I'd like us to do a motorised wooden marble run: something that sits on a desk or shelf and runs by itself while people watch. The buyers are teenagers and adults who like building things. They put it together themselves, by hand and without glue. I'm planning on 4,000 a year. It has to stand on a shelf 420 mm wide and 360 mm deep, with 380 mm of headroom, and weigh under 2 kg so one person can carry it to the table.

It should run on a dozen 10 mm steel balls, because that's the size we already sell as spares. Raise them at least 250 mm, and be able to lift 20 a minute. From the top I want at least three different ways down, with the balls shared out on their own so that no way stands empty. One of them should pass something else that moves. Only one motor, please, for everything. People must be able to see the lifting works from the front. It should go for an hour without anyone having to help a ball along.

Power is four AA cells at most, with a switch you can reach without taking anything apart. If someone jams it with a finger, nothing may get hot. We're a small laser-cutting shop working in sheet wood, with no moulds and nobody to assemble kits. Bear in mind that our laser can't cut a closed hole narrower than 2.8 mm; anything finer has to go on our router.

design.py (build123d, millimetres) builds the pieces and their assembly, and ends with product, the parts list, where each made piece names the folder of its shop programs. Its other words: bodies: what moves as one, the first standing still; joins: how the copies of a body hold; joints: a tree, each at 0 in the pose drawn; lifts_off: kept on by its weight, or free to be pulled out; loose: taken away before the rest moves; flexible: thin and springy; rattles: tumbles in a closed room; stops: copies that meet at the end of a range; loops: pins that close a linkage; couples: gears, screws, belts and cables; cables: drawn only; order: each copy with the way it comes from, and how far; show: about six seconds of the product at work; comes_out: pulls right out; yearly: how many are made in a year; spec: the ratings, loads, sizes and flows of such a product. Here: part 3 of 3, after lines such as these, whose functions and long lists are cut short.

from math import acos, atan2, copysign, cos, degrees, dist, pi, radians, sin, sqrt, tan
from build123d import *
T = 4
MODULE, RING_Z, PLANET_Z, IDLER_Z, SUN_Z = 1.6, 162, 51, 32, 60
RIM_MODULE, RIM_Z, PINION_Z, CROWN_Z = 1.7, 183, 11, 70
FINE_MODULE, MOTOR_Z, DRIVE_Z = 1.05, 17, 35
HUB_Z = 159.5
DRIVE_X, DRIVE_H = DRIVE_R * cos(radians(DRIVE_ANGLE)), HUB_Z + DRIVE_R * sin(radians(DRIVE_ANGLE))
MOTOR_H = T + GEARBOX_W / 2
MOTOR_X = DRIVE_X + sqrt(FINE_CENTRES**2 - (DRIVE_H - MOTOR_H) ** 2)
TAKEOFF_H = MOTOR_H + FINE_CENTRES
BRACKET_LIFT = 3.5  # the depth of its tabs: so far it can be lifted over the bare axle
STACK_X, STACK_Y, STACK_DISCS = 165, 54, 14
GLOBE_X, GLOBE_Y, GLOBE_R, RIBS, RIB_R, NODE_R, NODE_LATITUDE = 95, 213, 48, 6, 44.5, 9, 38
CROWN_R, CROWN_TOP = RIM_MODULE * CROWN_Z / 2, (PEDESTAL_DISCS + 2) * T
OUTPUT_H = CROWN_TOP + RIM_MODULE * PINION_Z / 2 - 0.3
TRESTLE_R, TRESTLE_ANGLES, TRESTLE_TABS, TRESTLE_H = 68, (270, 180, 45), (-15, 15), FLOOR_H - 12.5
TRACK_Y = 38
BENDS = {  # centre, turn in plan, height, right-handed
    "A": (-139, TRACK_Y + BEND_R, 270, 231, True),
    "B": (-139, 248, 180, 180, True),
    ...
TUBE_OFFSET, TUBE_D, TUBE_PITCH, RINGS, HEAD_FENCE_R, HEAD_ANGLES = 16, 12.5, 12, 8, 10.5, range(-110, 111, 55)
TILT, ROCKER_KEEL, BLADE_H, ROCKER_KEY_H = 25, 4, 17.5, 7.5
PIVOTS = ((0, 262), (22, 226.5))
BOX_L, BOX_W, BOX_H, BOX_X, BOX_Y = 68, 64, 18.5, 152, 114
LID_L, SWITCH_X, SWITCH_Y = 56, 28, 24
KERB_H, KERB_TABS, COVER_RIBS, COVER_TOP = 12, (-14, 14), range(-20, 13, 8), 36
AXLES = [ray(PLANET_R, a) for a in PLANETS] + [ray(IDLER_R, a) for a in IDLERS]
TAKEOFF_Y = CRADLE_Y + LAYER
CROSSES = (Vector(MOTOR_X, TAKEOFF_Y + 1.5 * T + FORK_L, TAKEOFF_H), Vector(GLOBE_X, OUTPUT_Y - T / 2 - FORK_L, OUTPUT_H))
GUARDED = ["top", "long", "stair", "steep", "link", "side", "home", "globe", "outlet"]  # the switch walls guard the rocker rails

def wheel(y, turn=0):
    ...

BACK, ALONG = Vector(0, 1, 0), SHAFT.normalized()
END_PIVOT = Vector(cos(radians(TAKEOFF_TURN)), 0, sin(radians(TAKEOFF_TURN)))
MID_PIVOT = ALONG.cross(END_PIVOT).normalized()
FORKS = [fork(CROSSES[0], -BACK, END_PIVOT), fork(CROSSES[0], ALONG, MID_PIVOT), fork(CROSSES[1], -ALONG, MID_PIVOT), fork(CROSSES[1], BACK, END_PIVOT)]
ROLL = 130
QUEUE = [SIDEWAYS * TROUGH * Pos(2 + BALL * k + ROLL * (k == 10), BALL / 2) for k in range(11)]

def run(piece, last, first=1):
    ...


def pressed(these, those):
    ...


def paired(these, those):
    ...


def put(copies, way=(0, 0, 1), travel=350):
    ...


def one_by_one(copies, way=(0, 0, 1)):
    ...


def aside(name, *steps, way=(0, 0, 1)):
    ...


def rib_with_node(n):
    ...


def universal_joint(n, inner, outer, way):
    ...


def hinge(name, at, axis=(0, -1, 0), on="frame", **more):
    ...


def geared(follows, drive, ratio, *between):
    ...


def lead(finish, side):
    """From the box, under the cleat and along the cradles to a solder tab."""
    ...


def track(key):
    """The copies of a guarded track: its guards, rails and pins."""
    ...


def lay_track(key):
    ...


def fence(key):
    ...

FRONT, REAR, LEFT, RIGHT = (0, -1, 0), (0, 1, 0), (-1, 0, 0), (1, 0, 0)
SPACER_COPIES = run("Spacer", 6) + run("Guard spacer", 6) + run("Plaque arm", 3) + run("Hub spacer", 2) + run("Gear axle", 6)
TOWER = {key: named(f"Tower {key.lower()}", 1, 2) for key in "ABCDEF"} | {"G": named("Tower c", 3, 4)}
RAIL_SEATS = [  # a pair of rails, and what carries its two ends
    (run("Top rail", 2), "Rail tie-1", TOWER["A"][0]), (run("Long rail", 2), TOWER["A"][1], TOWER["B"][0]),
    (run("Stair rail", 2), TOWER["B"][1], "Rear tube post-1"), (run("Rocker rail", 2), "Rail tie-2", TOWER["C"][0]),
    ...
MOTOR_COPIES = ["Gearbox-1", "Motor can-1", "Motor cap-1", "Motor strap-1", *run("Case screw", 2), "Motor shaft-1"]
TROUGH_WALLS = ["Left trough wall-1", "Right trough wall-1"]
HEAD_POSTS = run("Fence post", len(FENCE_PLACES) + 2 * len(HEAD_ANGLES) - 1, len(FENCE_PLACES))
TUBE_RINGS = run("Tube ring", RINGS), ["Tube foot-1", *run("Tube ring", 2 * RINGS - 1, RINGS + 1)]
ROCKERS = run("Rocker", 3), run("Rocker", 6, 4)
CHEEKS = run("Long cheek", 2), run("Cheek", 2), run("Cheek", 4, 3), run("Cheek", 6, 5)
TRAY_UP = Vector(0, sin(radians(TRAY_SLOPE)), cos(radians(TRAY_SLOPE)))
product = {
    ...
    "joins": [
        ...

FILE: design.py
        *pressed(["Toothed ring-1", "Pocket ring-1"], run("Ring pin", 14)),
        *pressed(["Motor shaft-1"], run("Motor pinion", 2)),
        *pressed(["Cradle clip-1"], ["Front cradle-1", "Rear cradle-1", "Motor keeper-1"]),
        *pressed(["Drive axle-1"], ["Drive gear-1", "Pinion-1", *run("Journal", 8, 7)]),
        *pressed(["Stack key-1"], [*run("Stack disc", STACK_DISCS), "Small journal-1"]),

        *pressed(CHEEKS[0], ["Takeoff gear-1", "Fork disc-1"]),
        *[join for n, pair in enumerate(CHEEKS, 2) for join in pressed(pair, [f"Fork disc-{n}"])],
        *pressed(["Shaft-1"], run("Fork disc", 4, 3)),
        *pressed(["Output axle-1"], ["Fork disc-5", *run("Large journal", 2), "Globe pinion-1"]),
        *pressed(["Globe pivot-1"], [*run("Fork disc", 10, 6), "Small journal-2", "Journal-9"]),
        *pressed(run("Globe rib", 12), run("Globe rim", 2)), *paired(run("Globe rib", 12), run("Globe node", 12)),
        *pressed(run("Globe rib", 6), ["Crown wheel-1"]), *pressed(run("Globe rib", 12, 7), ["Globe node-13"]),
        *pressed(["Carousel floor-1"], run("Trestle", 3)),
        *[[*pair, "press"] for pair in TOWER.values()], ["Tower rib-1", "Tower face-1", "press"],
        *[join for n, key in enumerate(BENDS, 1) for join in pressed([f"Deck-{n}"], TOWER[key] + fence(key))],
        *[join for pair, *seats in RAIL_SEATS for join in pressed(pair, seats)],
        *[join for guards, rails, pins in map(track, GUARDED) for join in pressed(pins, guards + rails)],
        *pressed(["Rear tube post-1"], [*TUBE_RINGS[0], "Tube head-1"]), *pressed(["Globe tube post-1"], [*TUBE_RINGS[1], "Tube head-2"]),
        *pressed(["Tube head-1"], HEAD_POSTS[:len(HEAD_ANGLES)]), *pressed(["Tube head-2"], HEAD_POSTS[len(HEAD_ANGLES):]),
        *pressed(TROUGH_WALLS, ["Trough floor-1", "Trough end-1"]), ["Left trough wall-1", "Trough lip-1", "press"],
        *pressed(run("Switch wall", 2), run("Mast", 2) + run("Rail tie", 3) + run("Baffle", 3) + run("Rocker pin", 2) + run("Tray cheek", 2)),
        *pressed(["Rocker key-1"], ROCKERS[0]), *pressed(["Rocker key-2"], ROCKERS[1]),
        *pressed(run("Tray cheek", 2), ["Tray-1", *run("Tray fence", 2)]),
        *pressed(["Cover ridge-1"], run("Cover rib", 5)),
        ["Battery case-1", "Base-1", "rests"],
        *[[ball, "Trough floor-1", "rests"] for ball in run("Ball", 10)],
    ],
    "joints": [
        hinge("motor", (MOTOR_X, 0, MOTOR_H)),
        hinge("drive", (DRIVE_X, 0, DRIVE_H)),
        hinge("ring", (0, 0, HUB_Z)),  # no axle: it rides on the teeth of the planets and idlers
        hinge("sun", (0, 0, HUB_Z)),  # no axle: it floats between the planets
        *[hinge(f"{gear} {n}", (wheel(0) * place).position) for gear, places in (("planet", AXLES[:3]), ("idler", AXLES[3:])) for n, place in enumerate(places, 1)],
        hinge("takeoff", (MOTOR_X, TAKEOFF_Y, TAKEOFF_H)),
        hinge("first cross", CROSSES[0], END_PIVOT, "takeoff"),
        hinge("shaft", CROSSES[0], MID_PIVOT, "first cross"),
        hinge("second cross", CROSSES[1], MID_PIVOT, "shaft"),
        hinge("output", (GLOBE_X, GLOBE_Y - TRESTLE_R, OUTPUT_H)),
        hinge("globe", (GLOBE_X, GLOBE_Y, CROWN_TOP - T / 2), (0, 0, 1)),
        # A ball tips a rocker over, and the rocker's own weight keeps it on that stop
        *[hinge(name, (x, TRACK_Y, z), range=[-2 * TILT, 0], holds_by="load") for name, (x, z) in zip(("upper rocker", "lower rocker"), PIVOTS)],
        {"name": "ball", "type": "slide", "on": "frame", "moves": "ball", "at": list(QUEUE[-1].position), "axis": list(QUEUE[0].position - QUEUE[1].position),
         "range": [0, ROLL], "lifts_off": True},
        {"name": "cover", "type": "slide", "on": "frame", "moves": "cover", "at": [BOX_X, BOX_Y, KERB_H], "axis": [0, 0, 1], "range": [0, 30], "loose": True},
        {"name": "lid", "type": "slide", "on": "frame", "moves": "lid", "at": [BOX_X, BOX_Y, T + BOX_H], "axis": [0, 1, 0], "range": [0, LID_L], "comes_out": True},
        {"name": "switch", "type": "slide", "on": "frame", "moves": "switch", "at": [BOX_X + SWITCH_Y, BOX_Y - SWITCH_X, T + BOX_H], "axis": [1, 0, 0], "range": [0, 3]},
    ],
    "stops": [
        {"joint": "ball", "at": ROLL, "between": ["Ball-11", "Ball-10"]},
        {"joint": "upper rocker", "at": 0, "between": ["Rocker-1", "Top rail-2"]},
        {"joint": "upper rocker", "at": -2 * TILT, "between": ["Rocker-2", "Baffle-1"]},
        {"joint": "lower rocker", "at": 0, "between": ["Rocker-4", "Rocker rail-2"]},
        {"joint": "lower rocker", "at": -2 * TILT, "between": ["Rocker-4", "Rocker rail-3"]},
    ],
    "loops": [{"between": ["second cross", "output"], "at": list(place.position), "axis": list(END_PIVOT)} for place in FORKS[3][:2]],
    "couples": [
        geared("drive", "motor", -MOTOR_Z / DRIVE_Z, "Drive gear-1", "Motor pinion-1"),
        geared("ring", "drive", -PINION_Z / RIM_Z, "Toothed ring-1", "Pinion-1"),
        *[geared(f"planet {n}", "ring", RING_Z / PLANET_Z, f"Planet-{n}", "Toothed ring-1") for n in (1, 2, 3)],
        *[geared(f"idler {n}", "ring", RING_Z / IDLER_Z, f"Idler-{n}", "Toothed ring-1") for n in (1, 2, 3)],
        geared("sun", "planet 1", -PLANET_Z / SUN_Z, "Sun-1", "Planet-1"),
        geared("takeoff", "motor", -MOTOR_Z / DRIVE_Z, "Takeoff gear-1", "Motor pinion-2"),
        geared("globe", "output", PINION_Z / CROWN_Z, "Crown wheel-1", "Globe pinion-1"),
    ],
    # Box and gearmotor are bought ready wired, the fuse inside the box, red on the tab that turns the ring the way of its arrows
    "cables": [lead("black pvc", -1), lead("red pvc", 1)],
    "order": [
        put(["Base-1"]), put(["Left brace-1", "Right brace-1", *run("Battery kerb", 4)]),
        *one_by_one(["Globe pivot-1", *run("Fork disc", 10, 6), "Small journal-2", "Crown wheel-1", "Journal-9"]),
        *aside("drive line", put(MOTOR_COPIES), put(["Front cradle-1"], FRONT), put(["Rear cradle-1"], REAR), put(["Motor pinion-1"], FRONT),
               put(["Cradle clip-1"]), put(["Motor keeper-1"]), put(["Motor pinion-2"], REAR),
               *aside("jointed shaft", put(["Shaft-1"]), put(["Fork disc-3"], -ALONG), put(["Fork disc-4"], ALONG),
                      *universal_joint(1, CHEEKS[1], CHEEKS[0], -ALONG), *universal_joint(2, CHEEKS[2], CHEEKS[3], ALONG),
                      *one_by_one(["Fork disc-2", "Rear cradle-2", "Takeoff gear-1", "Fork disc-1"], FRONT),
                      *aside("output", put(["Output axle-1"]), *one_by_one(["Large journal-1", "Globe tube post-1", "Fork disc-5"], FRONT),
                             *one_by_one(["Large journal-2", "Trestle-1", "Globe pinion-1"], REAR), way=REAR), way=REAR)),
        *aside("battery box", put(["Battery case-1", "Switch knob-1"]), *one_by_one(run("Cell", 4)), put(["Battery lid-1"], REAR)),
        {"put": ["Lead cleat-1"], "path": [[0, 0, 2 * T], [100, 0, 0]]}, put(["Drive bearing-1"]),
        *aside("trough", put(TROUGH_WALLS[:1]), *one_by_one(["Trough floor-1", "Trough lip-1", "Trough end-1", TROUGH_WALLS[1]], RIGHT)),
        put(["Bay wall-1"]),
        {"group": "wheel", "steps": [
            put(["Front carrier-1"]), put(SPACER_COPIES, REAR), put(["Plaque-1"], FRONT), put(run("Journal", 6), REAR),
            put(run("Planet", 3) + run("Idler", 3), REAR), put(["Sun-1"], REAR),
            {"group": "ring", "steps": [put(["Pocket ring-1"]), put(run("Ring pin", 14), FRONT), put(["Toothed ring-1"], FRONT)]},
            put(["@ring"], REAR), put(["Rear carrier-1"], REAR),
            put(["Pocketed ball-1"], REAR),
            put(run("Guard", 2), REAR)]},
        put(["@wheel"]),
        *aside("drive axle", put(["Drive axle-1"]), put(["Journal-8"], REAR), *one_by_one(["Pinion-1", "Drive gear-1"], FRONT), way=FRONT),
        {"put": ["Drive bracket-1"], "path": [[0, 0, BRACKET_LIFT + 0.1], [0, -350, 0]]}, put(["Journal-7"], FRONT), put(["Drive stay-1"]),
        put(run("Trestle", 3, 2) + run("Rail stand", 2)), *lay_track("outlet"),
        *[step for n in range(6) for step in rib_with_node(n)],
        *one_by_one(["Carousel floor-1", *run("Globe rim", 2)]), put(TUBE_RINGS[1], REAR),
        *[step for n in range(6, 12) for step in rib_with_node(n)], put(["Globe node-13"]),
        *aside("rear tube", put(["Rear tube post-1"]), put(TUBE_RINGS[0], RIGHT)),
        put(run("Tube head", 2)), put(HEAD_POSTS),
        put([pair[0] for pair in TOWER.values()]), put([pair[1] for pair in TOWER.values()]),
        *aside("tower face", put(["Tower face-1"]), put(["Tower rib-1"], REAR)),
        put(run("Deck", 7)), put(sum(map(fence, BENDS), [])),
        *[step for key in ("stair", "home", "side", "link", "globe", "steep", "long") for step in lay_track(key)],
        *aside("switch", put(["Switch wall-1"]), put(run("Mast", 2) + run("Rail tie", 3, 2), REAR), put(run("Rocker rail", 4)),
               put(["Rail tie-1", *run("Baffle", 2)], REAR), put(["Baffle-3"], REAR), *lay_track("top"), put(run("Rocker pin", 2), REAR),
               *[step for n, layers in enumerate(ROCKERS, 1) for step in aside(f"rocker {n}", put([f"Rocker key-{n}"]), *one_by_one(layers, REAR), way=REAR)],
               put(["Switch wall-2"], REAR), put(run("Tray cheek", 2))),
        {"put": ["Tray-1"], "path": [list(TRAY_UP * 13), [0, 300, 0]]}, *one_by_one(run("Tray fence", 2), TRAY_UP),
        *one_by_one(["Stack key-1", *run("Stack disc", STACK_DISCS), "Small journal-1"]),
        *aside("cover", put(["Cover ridge-1"]), put(run("Cover rib", 5), (0, 0, -1))),
        *[{"put": [ball], "path": [list(QUEUE[9].position - place.position + (0, 40, 3)), [0, 0, 350]]} for ball, place in zip(run("Ball", 10), QUEUE)],
        {"put": ["Ball-11"], "path": [[0, -60, -3], [0, 0, 350]]},
    ],
    "show": [
        {"move": {"switch": 3}, "seconds": 0.4},
        {"move": {"motor": 5000}, "seconds": 3.5, "steady": True},
        {"move": {"upper rocker": -2 * TILT}, "seconds": 0.4},
        {"move": {"lower rocker": -2 * TILT}, "seconds": 0.4},
        {"move": {"ball": ROLL}, "seconds": 1},
    ],
    "spec": {"size": [380, 320, None], "volts": 6, "work": [  # N mm: seven balls on their way up ask 25, friction 35; rated is a third of the stall
        {"drive": "motor", "by": "motor", "out": "ring", "travel": 360 * MOTOR_Z / DRIVE_Z * PINION_Z / RIM_Z, "newtons": 60, "rated": 37}]},
}
